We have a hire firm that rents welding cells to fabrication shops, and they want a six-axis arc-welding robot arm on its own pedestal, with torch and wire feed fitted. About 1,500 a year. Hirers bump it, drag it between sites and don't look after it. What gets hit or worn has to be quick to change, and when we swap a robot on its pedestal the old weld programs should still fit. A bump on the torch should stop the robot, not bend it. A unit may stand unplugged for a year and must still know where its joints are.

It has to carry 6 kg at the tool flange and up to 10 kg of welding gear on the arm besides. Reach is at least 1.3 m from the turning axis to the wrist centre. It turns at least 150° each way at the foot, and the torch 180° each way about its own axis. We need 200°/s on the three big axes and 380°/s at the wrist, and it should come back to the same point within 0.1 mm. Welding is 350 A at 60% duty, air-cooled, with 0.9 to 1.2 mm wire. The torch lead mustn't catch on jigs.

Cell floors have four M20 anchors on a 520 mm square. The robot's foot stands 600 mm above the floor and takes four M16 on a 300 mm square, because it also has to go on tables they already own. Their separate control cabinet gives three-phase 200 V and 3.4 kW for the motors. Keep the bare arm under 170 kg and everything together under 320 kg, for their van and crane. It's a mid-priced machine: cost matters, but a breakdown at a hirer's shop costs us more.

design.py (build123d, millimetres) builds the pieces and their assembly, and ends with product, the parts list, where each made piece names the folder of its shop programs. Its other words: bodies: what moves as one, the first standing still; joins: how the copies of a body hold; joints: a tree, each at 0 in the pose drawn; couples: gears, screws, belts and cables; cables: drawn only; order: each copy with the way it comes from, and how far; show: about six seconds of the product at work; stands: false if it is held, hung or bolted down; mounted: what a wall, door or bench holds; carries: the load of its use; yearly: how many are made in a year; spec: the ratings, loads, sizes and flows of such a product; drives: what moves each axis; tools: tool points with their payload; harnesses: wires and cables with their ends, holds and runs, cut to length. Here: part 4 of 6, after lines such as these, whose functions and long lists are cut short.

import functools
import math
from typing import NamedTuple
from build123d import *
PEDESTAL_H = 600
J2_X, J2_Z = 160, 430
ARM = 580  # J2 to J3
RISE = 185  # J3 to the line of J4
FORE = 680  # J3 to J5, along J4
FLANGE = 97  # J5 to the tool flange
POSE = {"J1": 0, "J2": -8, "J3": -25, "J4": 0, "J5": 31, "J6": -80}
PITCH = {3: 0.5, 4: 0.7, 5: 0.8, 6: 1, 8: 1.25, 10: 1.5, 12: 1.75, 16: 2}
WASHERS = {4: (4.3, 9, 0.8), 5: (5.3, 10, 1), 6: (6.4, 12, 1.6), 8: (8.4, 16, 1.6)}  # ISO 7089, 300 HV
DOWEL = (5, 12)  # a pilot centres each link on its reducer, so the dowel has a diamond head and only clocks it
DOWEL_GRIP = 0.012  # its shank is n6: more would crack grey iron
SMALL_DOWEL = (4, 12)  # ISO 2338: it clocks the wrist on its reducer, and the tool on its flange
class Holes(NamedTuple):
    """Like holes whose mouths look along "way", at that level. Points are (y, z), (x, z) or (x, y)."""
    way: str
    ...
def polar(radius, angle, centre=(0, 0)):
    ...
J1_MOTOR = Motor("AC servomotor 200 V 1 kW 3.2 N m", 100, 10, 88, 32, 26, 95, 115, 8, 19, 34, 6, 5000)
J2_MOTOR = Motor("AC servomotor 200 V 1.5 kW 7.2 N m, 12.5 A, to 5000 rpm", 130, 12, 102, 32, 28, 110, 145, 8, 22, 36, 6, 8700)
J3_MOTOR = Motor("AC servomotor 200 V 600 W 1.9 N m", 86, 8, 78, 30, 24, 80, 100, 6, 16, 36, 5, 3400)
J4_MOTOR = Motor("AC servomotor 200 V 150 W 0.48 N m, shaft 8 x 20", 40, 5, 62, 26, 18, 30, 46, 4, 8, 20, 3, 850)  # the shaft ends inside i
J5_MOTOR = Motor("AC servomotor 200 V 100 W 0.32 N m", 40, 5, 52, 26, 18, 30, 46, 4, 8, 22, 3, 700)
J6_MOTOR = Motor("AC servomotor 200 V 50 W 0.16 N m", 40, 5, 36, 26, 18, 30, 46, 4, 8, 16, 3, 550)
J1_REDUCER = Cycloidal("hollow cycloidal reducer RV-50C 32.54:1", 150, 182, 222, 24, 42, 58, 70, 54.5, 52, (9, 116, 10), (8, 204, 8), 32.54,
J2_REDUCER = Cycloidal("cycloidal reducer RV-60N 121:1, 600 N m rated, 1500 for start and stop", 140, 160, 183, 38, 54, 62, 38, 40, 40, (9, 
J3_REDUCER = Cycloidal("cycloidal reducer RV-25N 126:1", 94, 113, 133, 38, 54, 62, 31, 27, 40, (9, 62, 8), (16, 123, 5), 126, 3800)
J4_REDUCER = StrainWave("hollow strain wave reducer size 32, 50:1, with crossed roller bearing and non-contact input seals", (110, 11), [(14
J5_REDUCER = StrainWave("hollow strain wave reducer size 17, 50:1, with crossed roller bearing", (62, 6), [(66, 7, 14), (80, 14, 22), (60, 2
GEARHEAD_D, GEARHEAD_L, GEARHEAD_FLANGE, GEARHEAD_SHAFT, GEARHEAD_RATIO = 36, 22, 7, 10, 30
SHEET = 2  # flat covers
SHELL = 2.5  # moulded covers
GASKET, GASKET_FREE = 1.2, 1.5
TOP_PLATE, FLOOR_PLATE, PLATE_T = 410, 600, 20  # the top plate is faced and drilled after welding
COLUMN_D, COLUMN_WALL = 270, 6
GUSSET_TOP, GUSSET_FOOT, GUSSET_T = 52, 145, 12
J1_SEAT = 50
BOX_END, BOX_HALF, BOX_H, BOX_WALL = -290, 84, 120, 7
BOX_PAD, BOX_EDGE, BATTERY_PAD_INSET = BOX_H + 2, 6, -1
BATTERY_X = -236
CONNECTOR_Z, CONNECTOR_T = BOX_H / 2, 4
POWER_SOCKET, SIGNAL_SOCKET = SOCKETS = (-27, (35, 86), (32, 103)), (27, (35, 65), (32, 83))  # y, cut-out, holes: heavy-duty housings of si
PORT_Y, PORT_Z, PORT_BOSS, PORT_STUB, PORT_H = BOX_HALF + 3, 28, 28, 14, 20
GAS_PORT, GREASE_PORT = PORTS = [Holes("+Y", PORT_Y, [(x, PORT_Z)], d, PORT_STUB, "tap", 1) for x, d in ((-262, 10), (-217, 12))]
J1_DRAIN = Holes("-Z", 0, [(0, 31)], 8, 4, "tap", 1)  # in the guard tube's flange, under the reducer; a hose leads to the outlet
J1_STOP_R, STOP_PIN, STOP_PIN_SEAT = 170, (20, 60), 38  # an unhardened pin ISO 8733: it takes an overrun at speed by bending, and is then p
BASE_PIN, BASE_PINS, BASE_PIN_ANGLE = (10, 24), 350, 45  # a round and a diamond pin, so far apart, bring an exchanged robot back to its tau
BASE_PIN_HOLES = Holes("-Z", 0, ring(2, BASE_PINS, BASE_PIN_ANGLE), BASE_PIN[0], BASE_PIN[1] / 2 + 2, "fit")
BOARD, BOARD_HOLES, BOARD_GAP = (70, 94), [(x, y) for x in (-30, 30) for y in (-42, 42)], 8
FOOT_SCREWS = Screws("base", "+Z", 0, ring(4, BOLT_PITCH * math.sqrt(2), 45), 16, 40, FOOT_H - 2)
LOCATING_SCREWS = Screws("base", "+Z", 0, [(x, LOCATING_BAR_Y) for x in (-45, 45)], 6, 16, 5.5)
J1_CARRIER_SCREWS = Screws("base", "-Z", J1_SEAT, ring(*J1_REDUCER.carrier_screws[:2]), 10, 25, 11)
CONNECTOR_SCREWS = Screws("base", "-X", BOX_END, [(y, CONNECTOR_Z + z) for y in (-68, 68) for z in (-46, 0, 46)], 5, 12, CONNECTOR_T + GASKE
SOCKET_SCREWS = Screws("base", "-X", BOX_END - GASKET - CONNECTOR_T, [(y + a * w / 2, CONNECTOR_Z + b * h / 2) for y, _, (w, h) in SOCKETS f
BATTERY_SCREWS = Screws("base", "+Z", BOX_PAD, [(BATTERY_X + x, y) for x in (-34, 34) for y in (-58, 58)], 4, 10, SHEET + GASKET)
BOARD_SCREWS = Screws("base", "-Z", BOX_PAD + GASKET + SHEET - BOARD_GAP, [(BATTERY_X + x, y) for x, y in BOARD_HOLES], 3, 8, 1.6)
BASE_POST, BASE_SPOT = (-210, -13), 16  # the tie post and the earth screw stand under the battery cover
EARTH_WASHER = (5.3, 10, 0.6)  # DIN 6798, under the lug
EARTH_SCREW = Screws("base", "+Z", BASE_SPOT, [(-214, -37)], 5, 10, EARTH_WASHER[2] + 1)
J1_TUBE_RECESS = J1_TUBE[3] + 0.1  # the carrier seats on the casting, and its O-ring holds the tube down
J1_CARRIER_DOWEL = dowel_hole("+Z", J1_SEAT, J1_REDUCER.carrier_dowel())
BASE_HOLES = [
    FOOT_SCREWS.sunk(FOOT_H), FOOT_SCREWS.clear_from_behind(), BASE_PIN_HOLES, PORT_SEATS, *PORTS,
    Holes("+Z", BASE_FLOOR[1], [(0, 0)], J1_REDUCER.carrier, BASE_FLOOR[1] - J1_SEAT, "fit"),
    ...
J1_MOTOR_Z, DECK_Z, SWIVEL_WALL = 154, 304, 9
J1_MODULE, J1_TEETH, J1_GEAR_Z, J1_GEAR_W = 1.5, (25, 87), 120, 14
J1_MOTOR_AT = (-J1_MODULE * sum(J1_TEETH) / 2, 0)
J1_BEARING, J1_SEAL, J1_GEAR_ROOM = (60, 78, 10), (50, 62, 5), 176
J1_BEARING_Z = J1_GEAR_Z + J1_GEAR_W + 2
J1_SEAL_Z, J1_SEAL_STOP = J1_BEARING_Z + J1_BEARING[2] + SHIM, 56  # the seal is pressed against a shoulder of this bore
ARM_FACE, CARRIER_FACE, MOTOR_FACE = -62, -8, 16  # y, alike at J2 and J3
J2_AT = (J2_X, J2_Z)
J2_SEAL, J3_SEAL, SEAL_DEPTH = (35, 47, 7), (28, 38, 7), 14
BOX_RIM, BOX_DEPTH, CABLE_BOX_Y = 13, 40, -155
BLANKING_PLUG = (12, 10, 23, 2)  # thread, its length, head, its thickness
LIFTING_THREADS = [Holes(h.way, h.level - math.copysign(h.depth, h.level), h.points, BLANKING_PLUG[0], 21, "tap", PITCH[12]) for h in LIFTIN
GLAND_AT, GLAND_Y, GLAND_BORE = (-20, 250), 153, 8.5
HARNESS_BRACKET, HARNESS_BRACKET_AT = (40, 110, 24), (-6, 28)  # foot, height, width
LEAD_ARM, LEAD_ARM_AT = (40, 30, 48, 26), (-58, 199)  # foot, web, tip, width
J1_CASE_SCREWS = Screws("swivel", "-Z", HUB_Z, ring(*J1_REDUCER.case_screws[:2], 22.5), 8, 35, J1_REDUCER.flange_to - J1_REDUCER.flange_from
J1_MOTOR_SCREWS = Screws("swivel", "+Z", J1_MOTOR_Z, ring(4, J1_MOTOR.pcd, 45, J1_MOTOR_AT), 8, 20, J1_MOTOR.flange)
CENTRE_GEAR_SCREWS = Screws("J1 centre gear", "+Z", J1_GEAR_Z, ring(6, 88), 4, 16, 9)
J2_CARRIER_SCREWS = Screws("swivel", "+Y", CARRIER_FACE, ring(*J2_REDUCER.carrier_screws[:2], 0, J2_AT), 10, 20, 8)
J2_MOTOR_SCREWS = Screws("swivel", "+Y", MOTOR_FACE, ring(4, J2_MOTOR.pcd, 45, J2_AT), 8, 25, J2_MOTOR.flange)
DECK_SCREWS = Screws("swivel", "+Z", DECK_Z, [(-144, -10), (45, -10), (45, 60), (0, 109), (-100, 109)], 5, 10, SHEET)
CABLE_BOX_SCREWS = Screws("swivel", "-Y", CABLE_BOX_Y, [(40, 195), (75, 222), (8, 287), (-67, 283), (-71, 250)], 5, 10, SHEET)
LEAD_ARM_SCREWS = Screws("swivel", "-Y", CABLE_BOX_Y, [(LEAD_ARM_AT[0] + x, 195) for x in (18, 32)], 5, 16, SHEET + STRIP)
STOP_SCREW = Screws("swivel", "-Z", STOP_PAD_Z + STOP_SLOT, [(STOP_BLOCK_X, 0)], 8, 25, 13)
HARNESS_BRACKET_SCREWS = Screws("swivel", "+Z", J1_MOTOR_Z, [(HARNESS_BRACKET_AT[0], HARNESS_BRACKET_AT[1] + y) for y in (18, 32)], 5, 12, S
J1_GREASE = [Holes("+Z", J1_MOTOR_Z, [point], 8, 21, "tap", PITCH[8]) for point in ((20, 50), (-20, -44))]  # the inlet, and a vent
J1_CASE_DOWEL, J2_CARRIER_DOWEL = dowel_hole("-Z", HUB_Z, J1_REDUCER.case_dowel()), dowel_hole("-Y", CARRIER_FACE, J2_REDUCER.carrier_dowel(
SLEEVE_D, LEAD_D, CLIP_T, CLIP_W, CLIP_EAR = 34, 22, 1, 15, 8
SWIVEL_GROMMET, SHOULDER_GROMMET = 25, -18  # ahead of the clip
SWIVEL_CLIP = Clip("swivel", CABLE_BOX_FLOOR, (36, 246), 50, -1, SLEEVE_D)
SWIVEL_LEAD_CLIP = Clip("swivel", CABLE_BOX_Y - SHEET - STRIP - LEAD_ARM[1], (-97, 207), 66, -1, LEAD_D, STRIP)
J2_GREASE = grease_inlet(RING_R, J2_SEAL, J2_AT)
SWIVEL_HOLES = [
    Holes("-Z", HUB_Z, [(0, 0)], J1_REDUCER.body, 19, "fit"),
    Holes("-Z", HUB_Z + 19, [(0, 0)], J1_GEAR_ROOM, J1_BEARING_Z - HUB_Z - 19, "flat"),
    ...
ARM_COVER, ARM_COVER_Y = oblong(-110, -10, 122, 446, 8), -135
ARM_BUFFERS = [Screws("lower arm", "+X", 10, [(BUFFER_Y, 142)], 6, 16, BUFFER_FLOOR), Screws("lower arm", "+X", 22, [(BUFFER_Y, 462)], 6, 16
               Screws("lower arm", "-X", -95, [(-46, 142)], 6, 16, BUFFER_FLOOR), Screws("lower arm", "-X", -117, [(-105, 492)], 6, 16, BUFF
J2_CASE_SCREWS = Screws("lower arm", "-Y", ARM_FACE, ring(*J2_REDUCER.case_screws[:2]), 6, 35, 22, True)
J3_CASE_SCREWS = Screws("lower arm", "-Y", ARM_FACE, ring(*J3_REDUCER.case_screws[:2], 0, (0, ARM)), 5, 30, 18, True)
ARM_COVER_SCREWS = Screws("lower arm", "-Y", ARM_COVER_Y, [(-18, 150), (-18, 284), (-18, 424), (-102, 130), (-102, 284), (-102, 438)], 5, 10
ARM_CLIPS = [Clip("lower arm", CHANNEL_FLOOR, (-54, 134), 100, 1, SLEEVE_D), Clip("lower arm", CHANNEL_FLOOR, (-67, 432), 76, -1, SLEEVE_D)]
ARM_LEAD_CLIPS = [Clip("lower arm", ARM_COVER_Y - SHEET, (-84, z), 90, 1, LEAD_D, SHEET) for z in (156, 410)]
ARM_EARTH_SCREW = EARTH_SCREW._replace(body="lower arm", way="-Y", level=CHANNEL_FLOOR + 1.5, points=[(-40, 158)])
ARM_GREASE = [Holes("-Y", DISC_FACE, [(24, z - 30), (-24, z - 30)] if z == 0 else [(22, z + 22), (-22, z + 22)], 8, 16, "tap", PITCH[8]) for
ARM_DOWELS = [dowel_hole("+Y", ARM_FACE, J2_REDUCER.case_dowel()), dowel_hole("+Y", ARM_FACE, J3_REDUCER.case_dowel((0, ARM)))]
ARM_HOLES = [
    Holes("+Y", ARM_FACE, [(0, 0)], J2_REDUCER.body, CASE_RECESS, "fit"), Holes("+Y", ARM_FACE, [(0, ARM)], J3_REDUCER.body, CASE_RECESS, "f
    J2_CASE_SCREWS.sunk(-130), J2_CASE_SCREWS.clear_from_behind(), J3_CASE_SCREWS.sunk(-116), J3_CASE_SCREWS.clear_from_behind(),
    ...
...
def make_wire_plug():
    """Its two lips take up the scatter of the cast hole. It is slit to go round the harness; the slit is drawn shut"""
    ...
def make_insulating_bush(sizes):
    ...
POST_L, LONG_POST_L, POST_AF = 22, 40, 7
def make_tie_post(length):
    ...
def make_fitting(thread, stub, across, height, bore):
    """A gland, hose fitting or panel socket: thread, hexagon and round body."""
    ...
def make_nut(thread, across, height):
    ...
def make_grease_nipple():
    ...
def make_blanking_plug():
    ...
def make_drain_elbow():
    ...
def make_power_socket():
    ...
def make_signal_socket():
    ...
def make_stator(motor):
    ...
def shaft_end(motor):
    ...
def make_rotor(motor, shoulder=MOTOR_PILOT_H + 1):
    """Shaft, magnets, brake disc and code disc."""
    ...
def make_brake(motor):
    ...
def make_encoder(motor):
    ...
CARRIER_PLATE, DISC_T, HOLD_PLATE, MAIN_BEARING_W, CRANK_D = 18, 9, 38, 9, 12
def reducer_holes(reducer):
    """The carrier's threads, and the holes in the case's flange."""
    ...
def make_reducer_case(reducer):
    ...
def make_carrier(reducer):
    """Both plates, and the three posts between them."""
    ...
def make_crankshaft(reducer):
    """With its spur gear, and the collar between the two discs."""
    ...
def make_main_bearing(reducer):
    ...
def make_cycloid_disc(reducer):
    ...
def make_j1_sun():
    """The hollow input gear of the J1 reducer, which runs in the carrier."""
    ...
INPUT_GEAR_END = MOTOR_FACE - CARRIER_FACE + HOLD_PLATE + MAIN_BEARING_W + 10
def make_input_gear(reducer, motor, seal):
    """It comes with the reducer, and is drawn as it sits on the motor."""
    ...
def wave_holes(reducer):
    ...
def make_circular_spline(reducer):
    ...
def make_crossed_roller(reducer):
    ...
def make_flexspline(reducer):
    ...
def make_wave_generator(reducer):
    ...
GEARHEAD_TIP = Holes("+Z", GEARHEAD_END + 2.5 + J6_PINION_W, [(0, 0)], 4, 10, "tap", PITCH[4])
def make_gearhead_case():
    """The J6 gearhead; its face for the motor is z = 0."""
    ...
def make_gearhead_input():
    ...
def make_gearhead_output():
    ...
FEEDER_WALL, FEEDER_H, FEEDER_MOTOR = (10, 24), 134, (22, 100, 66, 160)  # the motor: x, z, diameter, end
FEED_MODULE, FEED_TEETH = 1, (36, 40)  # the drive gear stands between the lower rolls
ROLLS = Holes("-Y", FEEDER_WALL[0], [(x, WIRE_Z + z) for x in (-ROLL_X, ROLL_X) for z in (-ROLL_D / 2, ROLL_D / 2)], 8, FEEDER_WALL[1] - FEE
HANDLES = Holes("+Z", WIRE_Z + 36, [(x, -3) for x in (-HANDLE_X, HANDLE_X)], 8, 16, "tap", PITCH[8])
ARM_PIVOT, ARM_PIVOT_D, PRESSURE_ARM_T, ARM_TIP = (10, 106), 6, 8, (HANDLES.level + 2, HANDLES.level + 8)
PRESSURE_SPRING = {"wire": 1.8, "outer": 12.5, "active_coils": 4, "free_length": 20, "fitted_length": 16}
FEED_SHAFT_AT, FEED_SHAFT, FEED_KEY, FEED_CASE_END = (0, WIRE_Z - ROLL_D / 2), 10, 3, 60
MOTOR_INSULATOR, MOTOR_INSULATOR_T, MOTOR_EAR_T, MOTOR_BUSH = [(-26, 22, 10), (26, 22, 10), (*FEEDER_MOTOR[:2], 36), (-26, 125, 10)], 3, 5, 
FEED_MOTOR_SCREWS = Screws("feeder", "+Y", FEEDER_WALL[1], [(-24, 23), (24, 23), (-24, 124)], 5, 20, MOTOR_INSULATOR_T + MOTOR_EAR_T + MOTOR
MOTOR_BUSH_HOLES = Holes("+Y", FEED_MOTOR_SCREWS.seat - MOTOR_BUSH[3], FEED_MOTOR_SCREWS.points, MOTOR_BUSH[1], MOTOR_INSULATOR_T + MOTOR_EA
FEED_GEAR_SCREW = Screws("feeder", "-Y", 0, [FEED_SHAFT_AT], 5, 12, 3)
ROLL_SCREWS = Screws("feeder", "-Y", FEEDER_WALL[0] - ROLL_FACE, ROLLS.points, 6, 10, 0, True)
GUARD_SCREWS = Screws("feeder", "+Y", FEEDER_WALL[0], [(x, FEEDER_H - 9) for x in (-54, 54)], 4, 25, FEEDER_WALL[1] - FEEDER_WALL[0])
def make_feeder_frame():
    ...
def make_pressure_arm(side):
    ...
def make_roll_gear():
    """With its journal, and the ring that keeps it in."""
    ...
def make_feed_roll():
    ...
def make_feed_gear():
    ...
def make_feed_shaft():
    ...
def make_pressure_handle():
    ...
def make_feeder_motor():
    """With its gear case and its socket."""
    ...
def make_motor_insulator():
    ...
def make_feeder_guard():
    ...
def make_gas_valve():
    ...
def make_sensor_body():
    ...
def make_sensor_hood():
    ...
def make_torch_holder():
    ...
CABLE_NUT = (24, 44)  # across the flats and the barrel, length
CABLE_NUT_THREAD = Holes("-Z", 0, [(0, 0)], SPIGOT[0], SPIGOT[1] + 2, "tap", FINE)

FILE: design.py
def make_cable_nut():
    """The union nut, and the barrel in which the ropes are crimped and the gas tube turns; they are drawn as one"""
    with BuildPart() as nut:
        add([hexagon(CABLE_NUT[0], 0, SPIGOT[1]) & tube(CABLE_NUT[0] + 2.5, 0, 0, SPIGOT[1]), tube(CABLE_NUT[0] - 0.5, 0, 0, CABLE_NUT[1])])
        add([tube(SPIGOT[0], 0, 0, CABLE_NUT_THREAD.depth), tube(GAS_BORE, 0, 0, CABLE_NUT[1])], mode=Mode.SUBTRACT)
    return nut.part


# ================================================================ where things stand
BASE = Pos(0, 0, PEDESTAL_H) * Rot(0, 0, -90)
SWIVEL = BASE * Rot(0, 0, POSE["J1"])
LOWER_ARM = SWIVEL * Pos(J2_X, 0, J2_Z) * Rot(0, -POSE["J2"], 0)
SHOULDER = LOWER_ARM * Pos(0, 0, ARM) * Rot(0, -POSE["J3"], 0)
FOREARM = SHOULDER * Pos(0, 0, RISE) * Rot(POSE["J4"], 0, 0)
WRIST = FOREARM * Pos(FORE, 0, 0) * Rot(0, -POSE["J5"], 0)
TOOL = WRIST * Pos(0, 0, -FLANGE) * Rot(0, 0, POSE["J6"])
FRAMES = {"base": BASE, "swivel": SWIVEL, "J1 centre gear": SWIVEL, "lower arm": LOWER_ARM, "shoulder": SHOULDER, "forearm": FOREARM, "wrist": WRIST, "flange": TOOL}

J1_DRIVE = SWIVEL * facing("-Z", J1_MOTOR_Z, J1_MOTOR_AT)
J2_DRIVE = SWIVEL * facing("-Y", MOTOR_FACE, J2_AT) * Rot(0, 0, 180)
J3_DRIVE = SHOULDER * facing("-Y", MOTOR_FACE) * Rot(0, 0, 90)
J4_DRIVE = SHOULDER * facing("+X", J4_PLATE_X - MOTOR_PLATE_T, J4_MOTOR_AT) * Rot(0, 0, 180)
J5_DRIVE = FOREARM * facing("-Y", J5_PLATE_Y, J5_MOTOR_AT) * Rot(0, 0, J5_HEADING)
J6_DRIVE = WRIST * facing("-Z", CASE_Z[1] + GEARHEAD_FLANGE, J6_MOTOR_AT)
J1_STATOR = J1_DRIVE * Rot(0, 0, -90)
J6_OUTPUT = J6_DRIVE * Rot(0, 0, (POSE["J6"] - J6_HEADING) * J6_TEETH[1] / J6_TEETH[0] - J6_HEADING + 180 - 180 / J6_TEETH[0] - TAKE_UP / 2)  # teeth in gaps
J1_CARRIER, J1_CASE = BASE * Pos(0, 0, J1_SEAT), SWIVEL * Pos(0, 0, J1_SEAT)
J2_CARRIER, J2_CASE = SWIVEL * facing("-Y", CARRIER_FACE, J2_AT), LOWER_ARM * facing("-Y", CARRIER_FACE)
J3_CARRIER, J3_CASE = SHOULDER * facing("-Y", CARRIER_FACE), LOWER_ARM * facing("-Y", CARRIER_FACE, (0, ARM))
J4_CASE, J4_OUTPUT = SHOULDER * facing("+X", J4_FACE, (0, RISE)), FOREARM * facing("+X", J4_FACE)
J5_CASE, J5_OUTPUT = FOREARM * facing("+Y", J5_FACE, (FORE, 0)), WRIST * facing("+Y", J5_FACE)
J4_PULLEYS = [SHOULDER * facing("+X", J4_BELT_X - PULLEY_W / 2, at) * Rot(0, 0, turn) for at, turn in ((J4_MOTOR_AT, 180), ((0, RISE), 0))]
J5_PULLEYS = [FOREARM * facing("-Y", J5_BELT_Y + PULLEY_W / 2, at) * Rot(0, 0, turn) for at, turn in ((J5_MOTOR_AT, J5_HEADING), ((FORE, 0), 0))]
FEEDER = FRAMES["feeder"] = SHOULDER * Pos(FEEDER_X, 0, FEEDER_Z)
FITTING = SHOULDER * Pos(FITTING_X, 0, RISE) * Rot(0, 90, 0)
VALVE = SHOULDER * facing("+X", VALVE_SCREWS.level, VALVE_AT)
NECK = TOOL * Pos(0, 0, NECK_TOP) * Rot(0, 0, NECK_TURN)
PLATE_FACE, COVER_BACK = BOX_END - GASKET - CONNECTOR_T, SHOULDER_BACK - J4_COVER_H
SQUEEZE = (GASKET_FREE - GASKET) / 2
J1_PINION_END, J6_PINION_END = J1_MOTOR.reach + 0.5, GEARHEAD_TIP.level + 0.5
J6_PINION = J6_OUTPUT * Pos(0, 0, J6_PINION_END - J6_PINION_W)
SLEEVE_CLIPS = [SWIVEL_CLIP, *ARM_CLIPS, SHOULDER_CLIP]
LEAD_CLIPS = [SWIVEL_LEAD_CLIP, *ARM_LEAD_CLIPS, *SHOULDER_LEAD_CLIPS]
EARTH_SCREWS = [EARTH_SCREW, ARM_EARTH_SCREW]
DRAIN_ELBOW = J1_CARRIER * facing("-Z", -J1_TUBE_RECESS, J1_DRAIN.points[0])
GAS_INLET, GREASE_OUTLET = (BASE * facing(port.way, port.level, port.points[0]) for port in PORTS)
FIXINGS = [
    FOOT_SCREWS, LOCATING_SCREWS, J1_CARRIER_SCREWS, CONNECTOR_SCREWS, SOCKET_SCREWS, BATTERY_SCREWS, BOARD_SCREWS,
    J1_CASE_SCREWS, J1_MOTOR_SCREWS, CENTRE_GEAR_SCREWS, J2_CARRIER_SCREWS, J2_MOTOR_SCREWS, DECK_SCREWS, CABLE_BOX_SCREWS, LEAD_ARM_SCREWS, STOP_SCREW, HARNESS_BRACKET_SCREWS,
    J2_CASE_SCREWS, J3_CASE_SCREWS, ARM_COVER_SCREWS, *ARM_BUFFERS,
    J3_CARRIER_SCREWS, J3_MOTOR_SCREWS, J4_CASE_SCREWS, J4_PLATE_SCREWS, J4_MOTOR_SCREWS, J4_COVER_SCREWS, SIDE_BOX_SCREWS, SHOULDER_PLUG,
    SADDLE_SCREWS, FEEDER_SCREWS, INSULATOR_SCREWS, FITTING_SCREW, LUG_SCREW, VALVE_SCREWS, FEED_MOTOR_SCREWS, FEED_GEAR_SCREW, ROLL_SCREWS, GUARD_SCREWS,
    J4_OUTPUT_SCREWS, ROOT_SCREWS, J5_CASE_SCREWS, J5_PLATE_SCREWS, J5_MOTOR_SCREWS, BEAM_COVER_SCREWS,
    *J5_OUTPUT_SCREWS, GEARHEAD_SCREWS, J6_MOTOR_SCREWS, CAP_SCREWS, LID_SCREWS, WRIST_COVER_SCREWS,
    FLANGE_SCREWS, LEG_SCREWS, SENSOR_SCREWS, NECK_SCREW, *(clip.screw for clip in SLEEVE_CLIPS + LEAD_CLIPS),
]


def screws(size, length):
    """Every screw of that size, in its place."""
    return [FRAMES[f.body] * facing(f.way, f.seat, p) * Pos(0, 0, WASHERS[size][2] if f.washer else 0) * make_screw(size, length)
            for f in FIXINGS if (f.size, f.length) == (size, length) for p in f.points]


def washers(size):
    return [FRAMES[f.body] * facing(f.way, f.seat, p) * make_washer(size) for f in FIXINGS if f.washer and f.size == size for p in f.points]


def mouths(frame, *sets):
    return [frame * facing(holes.way, holes.level, point) for holes in sets for point in holes.points]


def dowel_place(body, hole, pilot=(0, 0)):
    """On the floor of its hole, with its lands square to the line from the pilot."""
    mouth, centre = (Vector(spot(hole.way, hole.level, point)) for point in (hole.points[0], pilot))
    return FRAMES[body] * Plane(mouth, x_dir=mouth - centre, z_dir=WAYS[hole.way]).offset(-hole.depth).location


def clip_place(clip):
    return FRAMES[clip.body] * facing("-Y", clip.level, clip.at) * Rot(0, 0, clip.heading + 90 - 90 * clip.hand)


def grommet_halves(clip, ahead):
    """The places of the inner and of the outer half."""
    middle = FRAMES[clip.body] * facing("+Y", clip.level - CLIP_T - clip.d / 2, polar(ahead, clip.heading, clip.at)) * Rot(0, 0, 90 - clip.heading)
    return [middle, middle * Rot(180, 0, 0)]


def stacked(place, piece, *heights):
    return [place * Pos(0, 0, z) * piece for z in heights]


BEARING_LEVELS, DISC_LEVELS = (CARRIER_PLATE - MAIN_BEARING_W + 0.05, HOLD_PLATE), (CARRIER_PLATE, HOLD_PLATE - DISC_T)
FACE_RING, PILOT_RING = CORD_GROOVE[1] / 2, 2.5 + CORD_GROOVE[0] / 2
GREASE_PLUGS = mouths(SWIVEL, J1_GREASE[1]) + mouths(LOWER_ARM, *ARM_GREASE) + mouths(WRIST, *J6_GREASE) + [GREASE_OUTLET * Pos(0, 0, PORT_H)]
GREASE_NIPPLES = mouths(SWIVEL, J1_GREASE[0], J2_GREASE[0]) + mouths(SHOULDER, J3_GREASE[0])
LINK_DOWELS = [("base", J1_CARRIER_DOWEL), ("swivel", J1_CASE_DOWEL), ("swivel", J2_CARRIER_DOWEL, J2_AT), ("lower arm", ARM_DOWELS[0]), ("lower arm", ARM_DOWELS[1], (0, ARM)),
               ("shoulder", J3_CARRIER_DOWEL), ("forearm", J4_DOWEL)]

if __name__ == "__main__":
    gusset, buffer, motor_plate, cable_nut = make_gusset(), make_buffer(), make_motor_plate(), make_cable_nut()
    dowel, small_dowel, nipple, blanking_plug = make_locating_pin(*DOWEL, DOWEL_GRIP, diamond=True), make_dowel(*SMALL_DOWEL), make_grease_nipple(), make_blanking_plug()
    post, long_post, sleeve_clip, lead_clip = make_tie_post(POST_L), make_tie_post(LONG_POST_L), make_clip(SLEEVE_D), make_clip(LEAD_D)
    grease_plug, set_screw, standoff = make_set_screw(8, 8), make_set_screw(4, 8), make_ring(3, 4.2, BOARD_GAP)
    roll, handle = make_feed_roll(), make_pressure_handle()
    roll_gear, bush, gear_spring, pressure_spring = make_roll_gear(), make_insulating_bush(BUSH), make_gear_spring(), coil(PRESSURE_SPRING)
    half_grommet, motor_bush, j6_seal = make_half_grommet(), make_insulating_bush(MOTOR_BUSH), make_lip_seal(*J6_SEAL)
    assembly = Compound(children=[
        Pos(0, 0, 0) * make_floor_plate(),  # Floor plate-1
        Pos(0, 0, PLATE_T) * make_column(),  # Column-1
        *[Rot(0, 0, a) * facing("-Y", GUSSET_T / 2, (COLUMN_D / 2, PLATE_T)) * gusset for a in range(0, 360, 90)],  # Gusset
        BASE * Pos(0, 0, -PLATE_T) * make_top_plate(),  # Top plate-1

        BASE * make_locating_bar(),  # Locating bar-1
        BASE * facing("+Z", -BASE_PIN[1] / 2, BASE_PIN_HOLES.points[0]) * make_locating_pin(*BASE_PIN),  # Locating pin-1
        BASE * facing("+Z", -BASE_PIN[1] / 2, BASE_PIN_HOLES.points[1]) * Rot(0, 0, BASE_PIN_ANGLE) * make_locating_pin(*BASE_PIN, diamond=True),  # Diamond pin-1
        BASE * make_base(),  # Base-1
        BASE * facing("-X", BOX_END + SQUEEZE, (0, CONNECTOR_Z)) * make_connector_gasket(),  # Connector gasket-1
        BASE * facing("-X", BOX_END - GASKET, (0, CONNECTOR_Z)) * Rot(0, 0, 180) * make_connector_plate(),  # Connector plate-1
        BASE * facing("-X", PLATE_FACE, (POWER_SOCKET[0], CONNECTOR_Z)) * make_power_socket(),  # Power socket-1
        BASE * facing("-X", PLATE_FACE, (SIGNAL_SOCKET[0], CONNECTOR_Z)) * Rot(0, 0, 180) * make_signal_socket(),  # Signal socket-1
        GREASE_OUTLET * make_fitting(GREASE_PORT.d, PORT_STUB, 14, PORT_H, 8),  # Grease outlet-1
        DRAIN_ELBOW * make_drain_elbow(),  # Drain elbow-1
        GAS_INLET * make_fitting(GAS_PORT.d, PORT_STUB, 14, PORT_H, 4),  # Gas inlet-1
        BASE * Pos(BATTERY_X, 0, BOX_PAD - SQUEEZE) * make_battery_gasket(),  # Battery gasket-1
        BASE * Pos(BATTERY_X, 0, BOX_PAD + GASKET) * make_battery_cover(),  # Battery cover-1
        *[BASE * facing("-Z", BOX_PAD + GASKET + SHEET, p) * standoff for p in BOARD_SCREWS.points],  # Standoff
        BASE * facing("-Z", BOARD_SCREWS.level, (BATTERY_X, 0)) * make_battery_board(),  # Battery board-1
        *[FRAMES[s.body] * facing(s.way, s.level, s.points[0]) * buffer for s in ARM_BUFFERS],  # Buffer
        BASE * Pos(-J1_STOP_R, 0, BOX_PAD - STOP_PIN_SEAT) * make_stop_pin(),  # Stop pin-1
        BASE * Pos(-J1_STOP_R, 0, BOX_PAD) * make_stop_sleeve(),  # Stop sleeve-1
        J1_CARRIER * Pos(0, 0, -J1_TUBE_RECESS) * make_j1_guard_tube(),  # J1 guard tube-1
        J1_CASE * make_reducer_case(J1_REDUCER),  # J1 reducer case-1
        J1_CARRIER * make_carrier(J1_REDUCER),  # J1 carrier-1
        *stacked(J1_CASE, make_main_bearing(J1_REDUCER), *BEARING_LEVELS),  # J1 main bearing
        *stacked(J1_CARRIER, make_cycloid_disc(J1_REDUCER), *DISC_LEVELS),  # J1 cycloid disc
        *[J1_CARRIER * Pos(*p) * make_crankshaft(J1_REDUCER) for p in J1_REDUCER.cranks],  # J1 crankshaft
        J1_CARRIER * Pos(0, 0, FACE_RING) * make_o_ring(J1_REDUCER.bore + 8),  # J1 face O-ring-1
        J1_CASE * Pos(0, 0, J1_REDUCER.flange_to + PILOT_RING) * make_o_ring(J1_REDUCER.body - 3.5),  # J1 pilot O-ring-1
        J1_CASE * make_j1_sun(),  # J1 input gear-1
        SWIVEL * Pos(0, 0, J1_GEAR_Z) * make_j1_centre_gear(),  # J1 centre gear-1
        SWIVEL * Pos(0, 0, J1_BEARING_Z) * make_inner_ring(*J1_BEARING),  # J1 bearing inner ring-1
        SWIVEL * Pos(0, 0, J1_BEARING_Z) * make_outer_ring(*J1_BEARING),  # J1 bearing outer ring-1
        SWIVEL * Pos(0, 0, J1_SEAL_Z) * make_lip_seal(*J1_SEAL),  # J1 lip seal-1
        SWIVEL * make_swivel(),  # Swivel-1
        J1_STATOR * make_stator(J1_MOTOR),  # J1 stator-1
        J1_DRIVE * make_rotor(J1_MOTOR, J1_PINION_END - J1_PINION_W),  # J1 rotor-1
        J1_STATOR * make_brake(J1_MOTOR),  # J1 brake-1
        J1_STATOR * make_encoder(J1_MOTOR),  # J1 encoder-1
        J1_DRIVE * Pos(0, 0, J1_PINION_END - J1_PINION_W) * make_j1_pinion(),  # J1 pinion-1
        J1_DRIVE * Pos(0, 0, J1_PINION_END) * make_ring(5.5, 26, 2),  # J1 end washer-1
        J1_DRIVE * Pos(0, 0, J1_PINION_END + 2) * make_screw(5, 16),  # J1 end screw-1
        SWIVEL * facing("-Z", STOP_SCREW.level, STOP_SCREW.points[0]) * make_stop_block(),  # Stop block-1
        SWIVEL * facing("+X", HARNESS_BRACKET_AT[0], (HARNESS_BRACKET_AT[1], J1_MOTOR_Z)) * make_harness_bracket(),  # Harness bracket-1
        SWIVEL * Pos(0, 0, DECK_Z) * make_deck_cover(),  # Deck cover-1
        SWIVEL * facing("-Y", CABLE_BOX_Y) * make_cable_box_cover(),  # Cable box cover-1
        SWIVEL * Pos(spot("-Y", CABLE_BOX_Y - SHEET, LEAD_ARM_AT)) * make_lead_arm(),  # Lead arm-1
        SWIVEL * facing("+Y", GLAND_Y, GLAND_AT) * make_fitting(16, 8, 19, 25, GLAND_BORE),  # Gland-1
        J2_CASE * make_reducer_case(J2_REDUCER),  # J2 reducer case-1
        J2_CARRIER * make_carrier(J2_REDUCER),  # J2 carrier-1
        *stacked(J2_CASE, make_main_bearing(J2_REDUCER), *BEARING_LEVELS),  # J2 main bearing
        *stacked(J2_CARRIER, make_cycloid_disc(J2_REDUCER), *DISC_LEVELS),  # J2 cycloid disc
        *[J2_CARRIER * Pos(*p) * make_crankshaft(J2_REDUCER) for p in J2_REDUCER.cranks],  # J2 crankshaft
        J2_CARRIER * Pos(0, 0, FACE_RING) * make_o_ring(J2_REDUCER.bore + 8),  # J2 face O-ring-1
        J2_CASE * Pos(0, 0, J2_REDUCER.flange_to + PILOT_RING) * make_o_ring(J2_REDUCER.body - 3.5),  # J2 pilot O-ring-1
        J2_DRIVE * make_stator(J2_MOTOR),  # J2 stator-1
        J2_DRIVE * make_rotor(J2_MOTOR),  # J2 rotor-1
        J2_DRIVE * make_brake(J2_MOTOR),  # J2 brake-1
        J2_DRIVE * make_encoder(J2_MOTOR),  # J2 encoder-1
        J2_DRIVE * make_input_gear(J2_REDUCER, J2_MOTOR, J2_SEAL),  # J2 input gear-1
        J2_DRIVE * Pos(0, 0, INPUT_GEAR_END) * make_screw(6, 55),  # J2 end screw-1
        J2_DRIVE * facing("-Z", SEAL_DEPTH) * make_lip_seal(*J2_SEAL),  # J2 lip seal-1
        LOWER_ARM * make_lower_arm(),  # Lower arm-1
        LOWER_ARM * facing("-Y", ARM_COVER_Y) * make_arm_cover(),  # Arm cover-1
        J3_CASE * make_reducer_case(J3_REDUCER),  # J3 reducer case-1
        J3_CARRIER * make_carrier(J3_REDUCER),  # J3 carrier-1
        *stacked(J3_CASE, make_main_bearing(J3_REDUCER), *BEARING_LEVELS),  # J3 main bearing
        *stacked(J3_CARRIER, make_cycloid_disc(J3_REDUCER), *DISC_LEVELS),  # J3 cycloid disc
        *[J3_CARRIER * Pos(*p) * make_crankshaft(J3_REDUCER) for p in J3_REDUCER.cranks],  # J3 crankshaft
        J3_CARRIER * Pos(0, 0, FACE_RING) * make_o_ring(J3_REDUCER.bore + 8),  # J3 face O-ring-1
        J3_CASE * Pos(0, 0, J3_REDUCER.flange_to + PILOT_RING) * make_o_ring(J3_REDUCER.body - 3.5),  # J3 pilot O-ring-1
        J3_DRIVE * make_stator(J3_MOTOR),  # J3 stator-1
        J3_DRIVE * make_rotor(J3_MOTOR),  # J3 rotor-1
        J3_DRIVE * make_brake(J3_MOTOR),  # J3 brake-1
        J3_DRIVE * make_encoder(J3_MOTOR),  # J3 encoder-1
        J3_DRIVE * make_input_gear(J3_REDUCER, J3_MOTOR, J3_SEAL),  # J3 input gear-1
        J3_DRIVE * Pos(0, 0, INPUT_GEAR_END) * make_screw(5, 55),  # J3 end screw-1
        J3_DRIVE * facing("-Z", SEAL_DEPTH) * make_lip_seal(*J3_SEAL),  # J3 lip seal-1
        SHOULDER * make_shoulder(),  # Shoulder-1
        SHOULDER * facing("-Y", SIDE_BOX_Y) * make_shoulder_cover(),  # Shoulder cover-1
        SHOULDER * facing("-X", SHOULDER_BACK) * make_j4_cover(),  # J4 cover-1
        SHOULDER * facing("-X", COVER_BACK) * Pos(*SENSOR_SOCKET_AT) * make_fitting(12, 11, 17, 14, 1),  # Sensor socket-1
        SHOULDER * facing("-X", COVER_BACK + SHELL + 6) * Pos(*SENSOR_SOCKET_AT) * make_nut(12, 18, 6),  # Sensor socket nut-1
        J4_CASE * make_circular_spline(J4_REDUCER),  # J4 circular spline-1
        J4_CASE * Pos(0, 0, -J4_REDUCER.bearing[2]) * make_crossed_roller(J4_REDUCER),  # J4 crossed roller bearing-1
        J4_OUTPUT * make_flexspline(J4_REDUCER),  # J4 flexspline-1
        J4_CASE * make_wave_generator(J4_REDUCER),  # J4 wave generator-1
        J4_OUTPUT * facing("-Z", J4_TUBE[3]) * make_j4_guard_tube(),  # J4 guard tube-1
        J4_PULLEYS[0] * pulley(J4_TEETH[0], J4_MOTOR.shaft, flanged=True),  # J4 motor pulley-1
        J4_PULLEYS[1] * make_j4_pulley(),  # J4 pulley-1
        J4_DRIVE * make_stator(J4_MOTOR),  # J4 stator-1
        J4_DRIVE * make_rotor(J4_MOTOR),  # J4 rotor-1
        J4_DRIVE * make_brake(J4_MOTOR),  # J4 brake-1
        J4_DRIVE * make_encoder(J4_MOTOR),  # J4 encoder-1
        J4_DRIVE * motor_plate,  # Motor plate-1
        SHOULDER * facing("+X", J4_BELT_X, (0, RISE)) * Rot(0, 0, J4_HEADING) * make_belt(J4_TEETH, J4_CENTRES),  # J4 belt-1
        J4_PULLEYS[1] * facing("+Y", J4_REDUCER.shaft[0] / 2 + 4, (0, PULLEY_W / 2)) * make_set_screw(4, 4),  # Short set screw-1
        J4_PULLEYS[0] * facing("+Y", J4_MOTOR.shaft / 2 + 8, (0, PULLEY_W / 2)) * set_screw,  # Set screw-1
        J5_PULLEYS[0] * facing("+Y", J5_MOTOR.shaft / 2 + 8, (0, PULLEY_W / 2)) * set_screw,  # Set screw-2
        J5_PULLEYS[1] * facing("+Y", J5_REDUCER.shaft[0] / 2 + 8, (0, PULLEY_W / 2)) * set_screw,  # Set screw-3
        SHOULDER * Pos(0, 0, SADDLE_Z) * make_feeder_bracket(),  # Feeder bracket-1
        FEEDER * Pos(0, 0, -INSULATOR[2]) * make_feeder_insulator(),  # Feeder insulator-1
        FEEDER * make_feeder_frame(),  # Feeder frame-1
        FEEDER * make_feeder_motor(),  # Feeder motor-1
        FEEDER * make_motor_insulator(),  # Insulating plate-1
        *[place * motor_bush for place in mouths(FEEDER, MOTOR_BUSH_HOLES)],  # Feeder bush
        *[FEEDER * facing("-Y", ROLLS.level, (x, z)) * Rot(0, 0, (z < WIRE_Z) * 180 / FEED_TEETH[1]) * roll_gear for x, z in ROLLS.points],  # Roll gear
        *[FEEDER * facing("-Y", ROLLS.level, p) * roll for p in ROLLS.points],  # Feed roll
        FEEDER * facing("-Y", FEEDER_WALL[0], FEED_GEAR_SCREW.points[0]) * make_feed_gear(),  # Feed gear-1
        FEEDER * facing("-Y", FEEDER_WALL[0], FEED_SHAFT_AT) * make_feed_shaft(),  # Feed shaft-1
        FEEDER * make_pressure_arm(-1),  # Inlet pressure arm-1
        FEEDER * make_pressure_arm(1),  # Outlet pressure arm-1
        *[FEEDER * Pos(*p, ARM_TIP[1]) * pressure_spring for p in HANDLES.points],  # Pressure spring
        FEEDER * facing("-Y", FEEDER_WALL[0]) * make_feeder_guard(),  # Feeder guard-1
        *[FEEDER * Pos(*p, HANDLES.level) * handle for p in HANDLES.points],  # Pressure handle
        FITTING * make_power_fitting(),  # Power fitting-1
        FITTING * facing("+Y", FITTING_AF / 2, (0, GAS_Z)) * make_fitting(5, 5, 11, 16, 2.5),  # Gas nipple-1
        VALVE * make_gas_valve(),  # Gas valve-1
        FOREARM * make_forearm(),  # Forearm-1
        FOREARM * facing("-Y", BEAM_Y[0]) * make_forearm_cover(),  # Forearm cover-1
        FOREARM * Pos(*WIRE_WINDOW_AT, WIRE_PLUG_SEAT) * make_wire_plug(),  # Harness grommet-1
        J5_CASE * make_circular_spline(J5_REDUCER),  # J5 circular spline-1
        J5_CASE * Pos(0, 0, -J5_REDUCER.bearing[2]) * make_crossed_roller(J5_REDUCER),  # J5 crossed roller bearing-1
        J5_OUTPUT * make_flexspline(J5_REDUCER),  # J5 flexspline-1
        J5_CASE * make_wave_generator(J5_REDUCER),  # J5 wave generator-1
        J5_OUTPUT * facing("-Z", J5_RECESS) * make_j5_guard_tube(),  # J5 guard tube-1
        J5_PULLEYS[0] * pulley(J5_TEETH[0], J5_MOTOR.shaft, flanged=True),  # J5 motor pulley-1
        J5_PULLEYS[1] * make_j5_pulley(),  # J5 pulley-1
        J5_DRIVE * make_stator(J5_MOTOR),  # J5 stator-1
        J5_DRIVE * make_rotor(J5_MOTOR),  # J5 rotor-1
        J5_DRIVE * make_brake(J5_MOTOR),  # J5 brake-1
        J5_DRIVE * make_encoder(J5_MOTOR),  # J5 encoder-1
        J5_DRIVE * Rot(0, 0, 90) * motor_plate,  # Motor plate-2
        FOREARM * facing("-Y", J5_BELT_Y, (FORE, 0)) * Rot(0, 0, J5_HEADING) * make_belt(J5_TEETH, J5_CENTRES),  # J5 belt-1
        WRIST * make_wrist_housing(),  # Wrist housing-1
        WRIST * facing("+Y", BAY_Y) * make_wrist_cover(),  # Wrist cover-1
        J6_DRIVE * make_stator(J6_MOTOR),  # J6 stator-1
        J6_DRIVE * make_rotor(J6_MOTOR),  # J6 rotor-1
        J6_DRIVE * make_brake(J6_MOTOR),  # J6 brake-1
        J6_DRIVE * make_encoder(J6_MOTOR),  # J6 encoder-1
        J6_DRIVE * make_gearhead_case(),  # J6 circular spline-1
        J6_DRIVE * make_gearhead_input(),  # J6 wave generator-1
        J6_OUTPUT * make_gearhead_output(),  # J6 flexspline-1
        J6_PINION * make_j6_pinion(),  # J6 pinion-1
        J6_PINION * Pos(0, 0, SPLIT_W) * Rot(0, 0, TAKE_UP) * make_j6_free_wheel(),  # J6 free wheel-1
        *[J6_PINION * Rot(0, 0, a) * facing("+Y", -SPRING_SEAT, (SPRING_R, SPLIT_W)) * gear_spring for a in SPRING_ANGLES],  # Gear spring
        J6_OUTPUT * Pos(0, 0, J6_PINION_END) * make_ring(4.3, 21, 1.5),  # J6 end washer-1
        J6_OUTPUT * Pos(0, 0, J6_PINION_END + 1.5) * make_screw(4, 10),  # J6 end screw-1
        WRIST * Pos(0, 0, J6_BEARING_Z) * make_roller_ring(outer=False),  # J6 bearing inner ring-1
        WRIST * Pos(0, 0, J6_BEARING_Z) * make_roller_ring(outer=True),  # J6 bearing outer ring-1
        TOOL * Pos(0, 0, SHAFT_THREAD[0]) * make_ring_nut(),  # Ring nut-1
        WRIST * Pos(0, 0, SEAT_RING_Z) * make_bearing_seat(),  # Bearing seat-1
        WRIST * Pos(0, 0, CASE_Z[0] - SHEET) * make_gear_case_lid(),  # Gear case lid-1
        WRIST * Pos(0, 0, CAP_Z) * make_bearing_cap(),  # Bearing cap-1
        *[WRIST * facing(way, z) * j6_seal for way, z in zip(("-Z", "+Z"), J6_SEAL_Z)],  # J6 lip seal
        TOOL * make_hollow_flange(),  # Hollow flange-1
        *[place * Pos(0, 0, -depth) * small_dowel for place, depth in zip(mouths(TOOL, FLANGE_HOLES[1]) + mouths(WRIST, J5_DOWEL), (6, 7))],  # Small dowel
        *[dowel_place(*seat) * dowel for seat in LINK_DOWELS],  # Dowel
        TOOL * make_torch_mount(),  # Torch mount-1
        TOOL * make_torch_bracket(),  # Torch bracket-1
        TOOL * facing("+X", SENSOR_SIDE / 2, (0, SPACER_Z)) * make_sensor_insulator(),  # Sensor insulator-1
        TOOL * facing("+X", LEG_X[1], (0, SPACER_Z)) * make_head_insulator(),  # Head insulator-1
        *[TOOL * facing("+X", LEG_X[1] + HEAD_BLOCK_FLOOR, p) * bush for p in SENSOR_SCREWS.points],  # Insulating bush
        TOOL * make_sensor_body(),  # Sensor body-1
        TOOL * make_sensor_hood(),  # Sensor hood-1
        TOOL * make_torch_holder(),  # Torch holder-1
        *[place * cable_nut for place in (TOOL * Pos(0, 0, SENSOR_Z[1]), FITTING * Pos(0, 0, FITTING_L))],  # Torch cable nut
        NECK * make_torch_neck(),  # Torch neck-1
        NECK * facing("-X", NECK_WALL - NECK_D / 2, (0, NECK_PIN_Z)) * make_dowel(*NECK_PIN),  # Neck pin-1
        NECK * make_neck_sleeve(),  # Neck sleeve-1
        NECK * make_neck_liner(),  # Neck liner-1
        NECK * NECK_END * make_gas_diffuser(),  # Gas diffuser-1
        NECK * NECK_END * Pos(0, 0, DIFFUSER_L) * make_contact_tip(),  # Contact tip-1
        NECK * NECK_END * Pos(0, 0, DIFFUSER_COLLAR) * make_nozzle_insulator(),  # Nozzle insulator-1
        NECK * NECK_END * Pos(0, 0, DIFFUSER_COLLAR + SLEEVE_COLLAR) * make_nozzle(),  # Nozzle-1
        *[FRAMES[s.body] * facing(s.way, s.level, s.points[0]) * make_ring(*EARTH_WASHER) for s in EARTH_SCREWS],  # Earth lock washer
        *[FRAMES[s.body] * facing(s.way, s.seat, s.points[0]) * make_screw(s.size, s.length) for s in EARTH_SCREWS],  # Earth screw
        SWIVEL * Pos(0, 0, J1_BEARING_Z + J1_BEARING[2]) * make_shim(J1_BEARING),  # J1 shim-1
        FITTING * Pos(0, 0, -FITTING_SPIGOT[1]) * make_ring(*CAPILLARY),  # Capillary tube-1
        SWIVEL * facing("+Y", SWIVEL_LEAD_CLIP.screw.level, SWIVEL_LEAD_CLIP.screw.points[0]) * make_nut(5, 8, 4.7),  # Nut M5-1
        SHOULDER * facing("-X", COVER_BACK, (0, RISE)) * make_grommet(),  # Grommet-1
        *[place * half_grommet for place in grommet_halves(SWIVEL_CLIP, SWIVEL_GROMMET) + grommet_halves(SHOULDER_CLIP, SHOULDER_GROMMET)],  # Half grommet
        *washers(4),  # Washer M4
        *washers(5),  # Washer M5
        *washers(6),  # Washer M6
        *washers(8),  # Washer M8
        *[clip_place(clip) * sleeve_clip for clip in SLEEVE_CLIPS],  # Sleeve clip
        *[clip_place(clip) * lead_clip for clip in LEAD_CLIPS],  # Lead clip
        BASE * facing("+Z", BASE_SPOT, BASE_POST) * post,  # Tie post-1
        *[FOREARM * facing("-Y", BEAM_Y[0], p) * post for p in BEAM_POSTS],  # Tie post
        WRIST * facing("+Y", CHEEK_Y, WRIST_POST) * post,  # Tie post-4
        SHOULDER * facing("-X", LEAD_POST.level, LEAD_POST.points[0]) * post,  # Tie post-5
        *[SHOULDER * facing("-X", J4_PLATE_X, p) * long_post for p in SHOULDER_POSTS],  # Long tie post
        FOREARM * facing("-Y", BAY_POST.level, BAY_POST.points[0]) * long_post,  # Long tie post-3
        FOREARM * facing("-Y", PULLEY_POST.level, PULLEY_POST.points[0]) * long_post,  # Long tie post-4
        *[place * grease_plug for place in GREASE_PLUGS],  # Grease plug
        *[place * nipple for place in GREASE_NIPPLES],  # Grease nipple
        *[place * blanking_plug for place in mouths(SWIVEL, *LIFTING_THREADS)],  # Blanking plug
        *screws(3, 8),  # Screw M3x8
        *screws(3, 12),  # Screw M3x12
        *screws(3, 16),  # Screw M3x16
        *screws(3, 25),  # Screw M3x25
        *screws(3, 30),  # Screw M3x30
        *screws(4, 8),  # Screw M4x8
        *screws(4, 10),  # Screw M4x10
        *screws(4, 12),  # Screw M4x12
        *screws(4, 16),  # Screw M4x16
        *screws(4, 20),  # Screw M4x20
        *screws(4, 25),  # Screw M4x25

        *screws(5, 10),  # Screw M5x10
        *screws(5, 12),  # Screw M5x12
        *screws(5, 16),  # Screw M5x16
        *screws(5, 20),  # Screw M5x20
        *screws(5, 30),  # Screw M5x30
        *screws(6, 10),  # Screw M6x10
        *screws(6, 16),  # Screw M6x16
        *screws(6, 20),  # Screw M6x20
        *screws(6, 25),  # Screw M6x25
        *screws(6, 35),  # Screw M6x35
        *screws(8, 12),  # Screw M8x12
        *screws(8, 20),  # Screw M8x20
        *screws(8, 25),  # Screw M8x25
        *screws(8, 35),  # Screw M8x35
        *screws(10, 12),  # Screw M10x12
        *screws(10, 20),  # Screw M10x20
        *screws(10, 25),  # Screw M10x25
        *screws(16, 40),  # Screw M16x40
    ])


# ================================================================ the product
def at(frame, *point):
    return list((frame * Pos(*point)).position)


def toward(frame, *direction):
    return list(((frame * Pos(*direction)).position - frame.position).normalized())


def move(frame, *offset):
    return list((frame * Pos(*offset)).position - frame.position)


def copies(piece, count, first=1):
    return [f"{piece}-{k}" for k in range(first, first + count)]


def one(*pieces):
    return [f"{piece}-1" for piece in pieces]


def names(fixing):
    """The copies that make up one set of screws."""
    before = sum(len(f.points) for f in FIXINGS[:FIXINGS.index(fixing)] if (f.size, f.length) == (fixing.size, fixing.length))
    return copies(f"Screw M{fixing.size}x{fixing.length}", len(fixing.points), before + 1)


def washer_names(fixing):
    before = sum(len(f.points) for f in FIXINGS[:FIXINGS.index(fixing)] if f.washer and f.size == fixing.size)
    return copies(f"Washer M{fixing.size}", len(fixing.points) * fixing.washer, before + 1)


# ---------------------------------------------------------------- pieces
IVORY, IVORY_PLASTIC, PEDESTAL_GREEN, LAMINATE_RED = "#e9e6d6 paint", "#e9e6d6 plastic", "#29322e paint", "#8f4a48 plastic"
CAST, BAR, GEAR_STEEL = "aluminium A356", "aluminium 6061-T6", "case-hardening steel 16MnCr5"  # the foundry treats its A356 to T6
MADE = {
    "Floor plate": ("mild steel S235", PEDESTAL_GREEN), "Column": ("mild steel S235", PEDESTAL_GREEN), "Gusset": ("mild steel S235", PEDESTAL_GREEN),
    "Top plate": ("mild steel S235", "#3d403e paint", threads(*TOP_PLATE_HOLES)), "Locating bar": ("mild steel S235", "#75653a paint"),
    "Base": ("cast iron", IVORY, threads(*BASE_HOLES)), "Swivel": ("cast iron", IVORY, threads(*SWIVEL_HOLES, *J2_GREASE)), "Lower arm": (CAST, IVORY, threads(*ARM_HOLES)),
    "Shoulder": (CAST, IVORY, threads(*SHOULDER_HOLES, *J3_GREASE)), "Forearm": (CAST, IVORY, threads(*FOREARM_HOLES)), "Wrist housing": (CAST, IVORY, threads(*WRIST_HOLES, *J6_GREASE)),
    "Connector plate": ("mild steel S235", IVORY, threads(*CONNECTOR_PLATE_HOLES)), "Battery cover": ("steel DC01", IVORY), "Deck cover": ("steel DC01", IVORY),
    "Cable box cover": ("steel DC01", IVORY), "Arm cover": ("steel DC01", IVORY), "Shoulder cover": ("steel DC01", IVORY), "Gear case lid": ("steel DC01", IVORY),
    "Harness bracket": ("mild steel S235", "zinc steel"), "Lead arm": ("mild steel S235", IVORY), "Stop sleeve": ("TPU", "#d9a828 plastic"),
    "Motor plate": ("mild steel S235", "zinc steel", threads(*MOTOR_PLATE_HOLES)), "Feeder bracket": ("mild steel S235", IVORY, threads(*BRACKET_TAPS)),
    "Forearm cover": ("PC-ABS V0", IVORY_PLASTIC), "J4 cover": ("PC-ABS V0", IVORY_PLASTIC), "Wrist cover": ("PC-ABS V0", IVORY_PLASTIC), "Buffer": ("TPU", "#d9a828 plastic"),
    "Connector gasket": ("rubber NBR", "black rubber"), "Battery gasket": ("rubber NBR", "black rubber"), "Half grommet": ("rubber CR", "black rubber"), "Battery board": ("FR4", "green"),
    "Stop block": ("steel C45", "blackened steel"), "J1 guard tube": ("steel C45", "steel", threads(J1_DRAIN)), "J4 guard tube": ("acetal (POM)", "black plastic"), "J5 guard tube": ("acetal (POM)", "black plastic"),
    "J1 pinion": (GEAR_STEEL, "steel"), "J1 centre gear": (GEAR_STEEL, "steel"), "J6 pinion": (GEAR_STEEL, "steel"), "J6 free wheel": (GEAR_STEEL, "steel"),
    "Gear spring": ("spring steel", "steel"), "Hollow flange": (GEAR_STEEL, "steel", [male(J6_BEARING[0], *SHAFT_THREAD, RING_NUT_PITCH), *threads(*FLANGE_HOLES)]),
    "Ring nut": ("steel C45", "steel", threads(RING_NUT_THREAD)), "Bearing seat": (BAR, "#33333b paint"),
    "J4 pulley": (BAR, "aluminium", threads(set_screw_hole(J4_TEETH[1], J4_REDUCER.shaft[0]))), "J5 pulley": (BAR, "aluminium", threads(set_screw_hole(J5_TEETH[1], J5_REDUCER.shaft[0]))),
    "Bearing cap": (BAR, "#33333b paint"), "Torch mount": (BAR, "aluminium"), "Torch bracket": (BAR, "aluminium", threads(*LEG_HOLES)),
    "Feeder insulator": ("phenolic laminate", LAMINATE_RED), "Sensor insulator": ("phenolic laminate", "black plastic"), "Head insulator": ("phenolic laminate", "#d8d4cc plastic"),
    "Power fitting": ("brass C360", "brass", [male(SPIGOT[0], FITTING_L + FITTING_RELIEF[1], FITTING_END, FINE), *threads(*FITTING_HOLES)]),
    "Nozzle": ("copper", "copper", threads(NOZZLE_SEAT)), "Contact tip": ("copper", "copper", [male(TIP_THREAD, -TIP_RELIEF[1], -TIP_STUB)]),
    "Torch neck": ("brass C260", "brass", [{"male": False, "d": NECK_THREAD, "pitch": FINE, "from": at(NECK_END, 0, 0, 0), "to": at(NECK_END, 0, 0, -NECK_TAPPED)}]),
    "Gas diffuser": ("brass C360", "brass", [male(NECK_THREAD, -DIFFUSER_RELIEF[1], -DIFFUSER_STUB, FINE), *threads(TIP_SEAT),
                                             male(INSULATOR_THREAD, DIFFUSER_COLLAR + INSULATOR_RELIEF[1], DIFFUSER_COLLAR + SLEEVE_L, FINE)]),
}
MOTORS = {"J1": J1_MOTOR, "J2": J2_MOTOR, "J3": J3_MOTOR, "J4": J4_MOTOR, "J5": J5_MOTOR, "J6": J6_MOTOR}
CYCLOIDALS = {"J1": J1_REDUCER, "J2": J2_REDUCER, "J3": J3_REDUCER}
# The parts of the bought units: finish, and share of the unit's mass.
MOTOR_PARTS = {"stator": ("#1c1f26 paint", 0.56), "rotor": ("steel", 0.2), "brake": ("#1c1f26 paint", 0.19), "encoder": ("black plastic", 0.05)}
CYCLOIDAL_PARTS = {"reducer case": ("steel", 0.43), "carrier": ("blackened steel", 0.26), "main bearing": ("chrome", 0.022), "cycloid disc": ("steel", 0.09),
                   "crankshaft": ("steel", 0.012), "input gear": ("steel", 0.05)}
J2_REDUCER_PARTS = CYCLOIDAL_PARTS | {"carrier": ("blackened steel", 0.28), "input gear": ("steel", 0.03)}
WAVE_PARTS = {"circular spline": ("blackened steel", 0.42), "crossed roller bearing": ("chrome", 0.1), "flexspline": ("steel", 0.32), "wave generator": ("steel", 0.16)}


def unit(name, grams, parts, prefix=""):
    return {prefix + part: {"bought": name, "finish": finish, "grams": round(grams * share)} for part, (finish, share) in parts.items()}


def bought(name, finish, grams, **more):
    return {"bought": name, "finish": finish, "grams": grams, **more}


PIECES = {name: {"folder": name.lower().replace(" ", "_"), "material": material, "finish": finish, **({"threads": more[0]} if more else {})} for name, (material, finish, *more) in MADE.items()}
for axis, drive in MOTORS.items():
    PIECES |= unit(f"{drive.name}, with 24 V brake and 17-bit absolute encoder", drive.grams, MOTOR_PARTS, axis + " ")
for axis, gearing in CYCLOIDALS.items():
    PIECES |= unit(gearing.name, gearing.grams, J2_REDUCER_PARTS if axis == "J2" else CYCLOIDAL_PARTS, axis + " ")
    PIECES |= {f"{axis} face O-ring": {"bought": f"ORING {gearing.bore + 8}x{CORD}"}, f"{axis} pilot O-ring": {"bought": f"ORING {gearing.body - 3.5}x{CORD}"}}
    for part, tapped in zip(("carrier", "reducer case", "rotor"), (*reducer_holes(gearing), shaft_end(MOTORS[axis]))):
        PIECES[f"{axis} {part}"]["threads"] = threads(tapped)
for axis, gearing, counts in (("J4", J4_REDUCER, J4_TEETH), ("J5", J5_REDUCER, J5_TEETH)):
    PIECES |= unit(gearing.name, gearing.grams, WAVE_PARTS, axis + " ")
    PIECES[f"{axis} flexspline"]["threads"] = threads(wave_holes(gearing)[0])
    PIECES[f"{axis} motor pulley"] = bought(f"flanged timing pulley HTD {counts[0]}-5M-09, bore 8 with keyway", "aluminium", 45, threads=threads(set_screw_hole(counts[0], 8)))
for axis, seal in (("J1", J1_SEAL), ("J2", J2_SEAL), ("J3", J3_SEAL), ("J6", J6_SEAL)):
    PIECES[f"{axis} lip seal"] = bought("radial shaft seal {} x {} x {}".format(*seal), "black rubber", 20, material="rubber NBR")
PIECES |= unit("strain wave gearbox size 11, 30:1", 180, {"circular spline": ("aluminium", 0.55), "flexspline": ("steel", 0.3), "wave generator": ("steel", 0.15)}, "J6 ")
PIECES |= unit("ball bearing 6812, 60 x 78 x 10", 105, {"inner ring": ("chrome", 0.35), "outer ring": ("chrome", 0.65)}, "J1 bearing ")
PIECES |= unit("crossed roller bearing RA6008 CC0, preloaded, 60 x 76 x 8", 90, {"inner ring": ("chrome", 0.35), "outer ring": ("chrome", 0.65)}, "J6 bearing ")
PIECES |= unit("wire feed gear motor 24 V 80 W with encoder, insulated from its four-roll plate", 4000,
               {"Feeder frame": ("aluminium", 0.3), "Feeder motor": ("black paint", 0.49), "Feed gear": (LAMINATE_RED, 0.003), "Insulating plate": (LAMINATE_RED, 0.012), "Feeder guard": ("#55525c plastic", 0.015),
                "Roll gear": ("steel", 0.0135), "Feed roll": ("blackened steel", 0.019), "Pressure handle": ("black plastic", 0.01), "Pressure spring": ("steel", 0.001),
                "Inlet pressure arm": ("aluminium", 0.01), "Outlet pressure arm": ("aluminium", 0.01), "Feed shaft": ("steel", 0.008)})
PIECES |= unit("torch shock sensor 30 N, normally closed", 1100, {"Sensor body": ("aluminium", 0.75), "Sensor hood": ("#2f3644 plastic", 0.07), "Torch holder": ("nickel", 0.18)})
PIECES |= {
    "J4 belt": bought("timing belt HTD 290-5M-09", "black rubber", 11), "J5 belt": bought("timing belt HTD 740-5M-09", "black rubber", 27),
    "Power socket": bought("heavy-duty panel socket 16B with one lever, modular, 250 V: 6 pins of 40 A, 8 of 16 A, 25 of 10 A and leading earth", "grey paint", 290), "Gland": {"bought": "GLAND M16"},
    "Signal socket": bought("heavy-duty panel socket 10B with one lever, screened housing, 42 female contacts", "nickel", 190),
    "Grease outlet": bought("bulkhead hose fitting M12x1 for 8 mm hose, with a port M8", "brass", 24, threads=[male(GREASE_PORT.d, 0, -PORT_STUB, 1), *threads(Holes("+Z", PORT_H, [(0, 0)], 8, 10, "tap", PITCH[8]))]),
    "Drain elbow": bought("swivel elbow M8x1 for 8 mm hose", "brass", 22, threads=[male(8, 0, -J1_DRAIN.depth, 1)]),
    "Grease nipple": bought("grease nipple DIN 71412 A M8", "zinc steel", 4, threads=[male(8, 0, -5.5)]),
    "Blanking plug": bought("threaded blanking plug M12", IVORY_PLASTIC, 2, material="PA6", threads=[male(12, 0, -BLANKING_PLUG[1])]),
    "Nozzle insulator": bought("ceramic nozzle insulator M14x1.5 / M20x1.5, for a 350 A torch", "#e8e4dc plastic", 19, material="ceramic",
                               threads=[male(NOZZLE_THREAD, SLEEVE_COLLAR + NOZZLE_RELIEF[1], SLEEVE_L, FINE), *threads(SLEEVE_BORE)]),
    "Neck sleeve": bought("silicone-coated glass sleeving 18 x 1, for 250 C", "#7d7560 plastic", 10, material="silicone"),
    "Neck liner": bought("steel spiral neck liner 4 x 1.6, with head", "steel", 28, flexible=True), "Neck pin": {"bought": "ISO2338 {}x{}".format(*NECK_PIN)},
    "Gas inlet": bought("bulkhead hose fitting M10x1 for 6 mm hose", "brass", 20, threads=[male(GAS_PORT.d, 0, -PORT_STUB, 1)]),
    "Sensor socket": bought("M12 panel socket, 4 pins", "nickel", 15, threads=[male(12, 0, -11, 1)]), "Sensor socket nut": {"bought": "ISO4035 M12x1"},
    "Gas nipple": bought("push-in hose fitting M5 for 6 mm hose", "nickel", 6, threads=[male(5, 0, -5)]), "Gas valve": bought("gas solenoid valve 24 V 5 W", "black plastic", 160),
    "Torch cable nut": bought("end of the coaxial torch cable: union nut M16x1.5, crimp barrel for the ropes, and a rotary O-ring seat for the gas tube", "brass", 110, material="brass C360", threads=threads(CABLE_NUT_THREAD)),
    "Sleeve clip": bought(f"P-clip DIN 3016, {SLEEVE_D} x {CLIP_W}", "zinc steel", 18), "Lead clip": bought(f"P-clip DIN 3016, {LEAD_D} x {CLIP_W}", "zinc steel", 12),
    "Tie post": bought(f"hexagon spacer M4 x {POST_L}", "nickel", 7, threads=[male(4, 0, -6)]), "Long tie post": bought(f"hexagon spacer M4 x {LONG_POST_L}", "nickel", 13, threads=[male(4, 0, -6)]),
    "Insulating bush": bought("insulating shoulder bush M5, of laminate", "black plastic", 1, material="phenolic laminate"), "Standoff": {"bought": f"STANDOFF M3x{BOARD_GAP}"},
    "Feeder bush": bought("short insulating shoulder bush M5, of laminate", "black plastic", 1, material="phenolic laminate"),
    "Dowel": bought("hardened locating pin {} x {}, shank n6, diamond head".format(*DOWEL), "steel", 1.6), "Small dowel": {"bought": "ISO2338 {}x{}".format(*SMALL_DOWEL)},
    "J1 end washer": bought("shaft end washer 5.5 x 26 x 2", "steel", 8), "J6 end washer": bought("shaft end washer 4.3 x 21 x 1.5", "steel", 4),
    "J1 end screw": {"bought": "ISO4762 M5x16"}, "J2 end screw": {"bought": "ISO4762 M6x55"}, "J3 end screw": {"bought": "ISO4762 M5x55"}, "J6 end screw": {"bought": "ISO4762 M4x10"},
    "Earth screw": {"bought": "ISO4762 M5x10"}, "Earth lock washer": bought("serrated lock washer DIN 6798 A 5.3", "zinc steel", 0.3), "Nut M5": {"bought": "ISO4032 M5"},
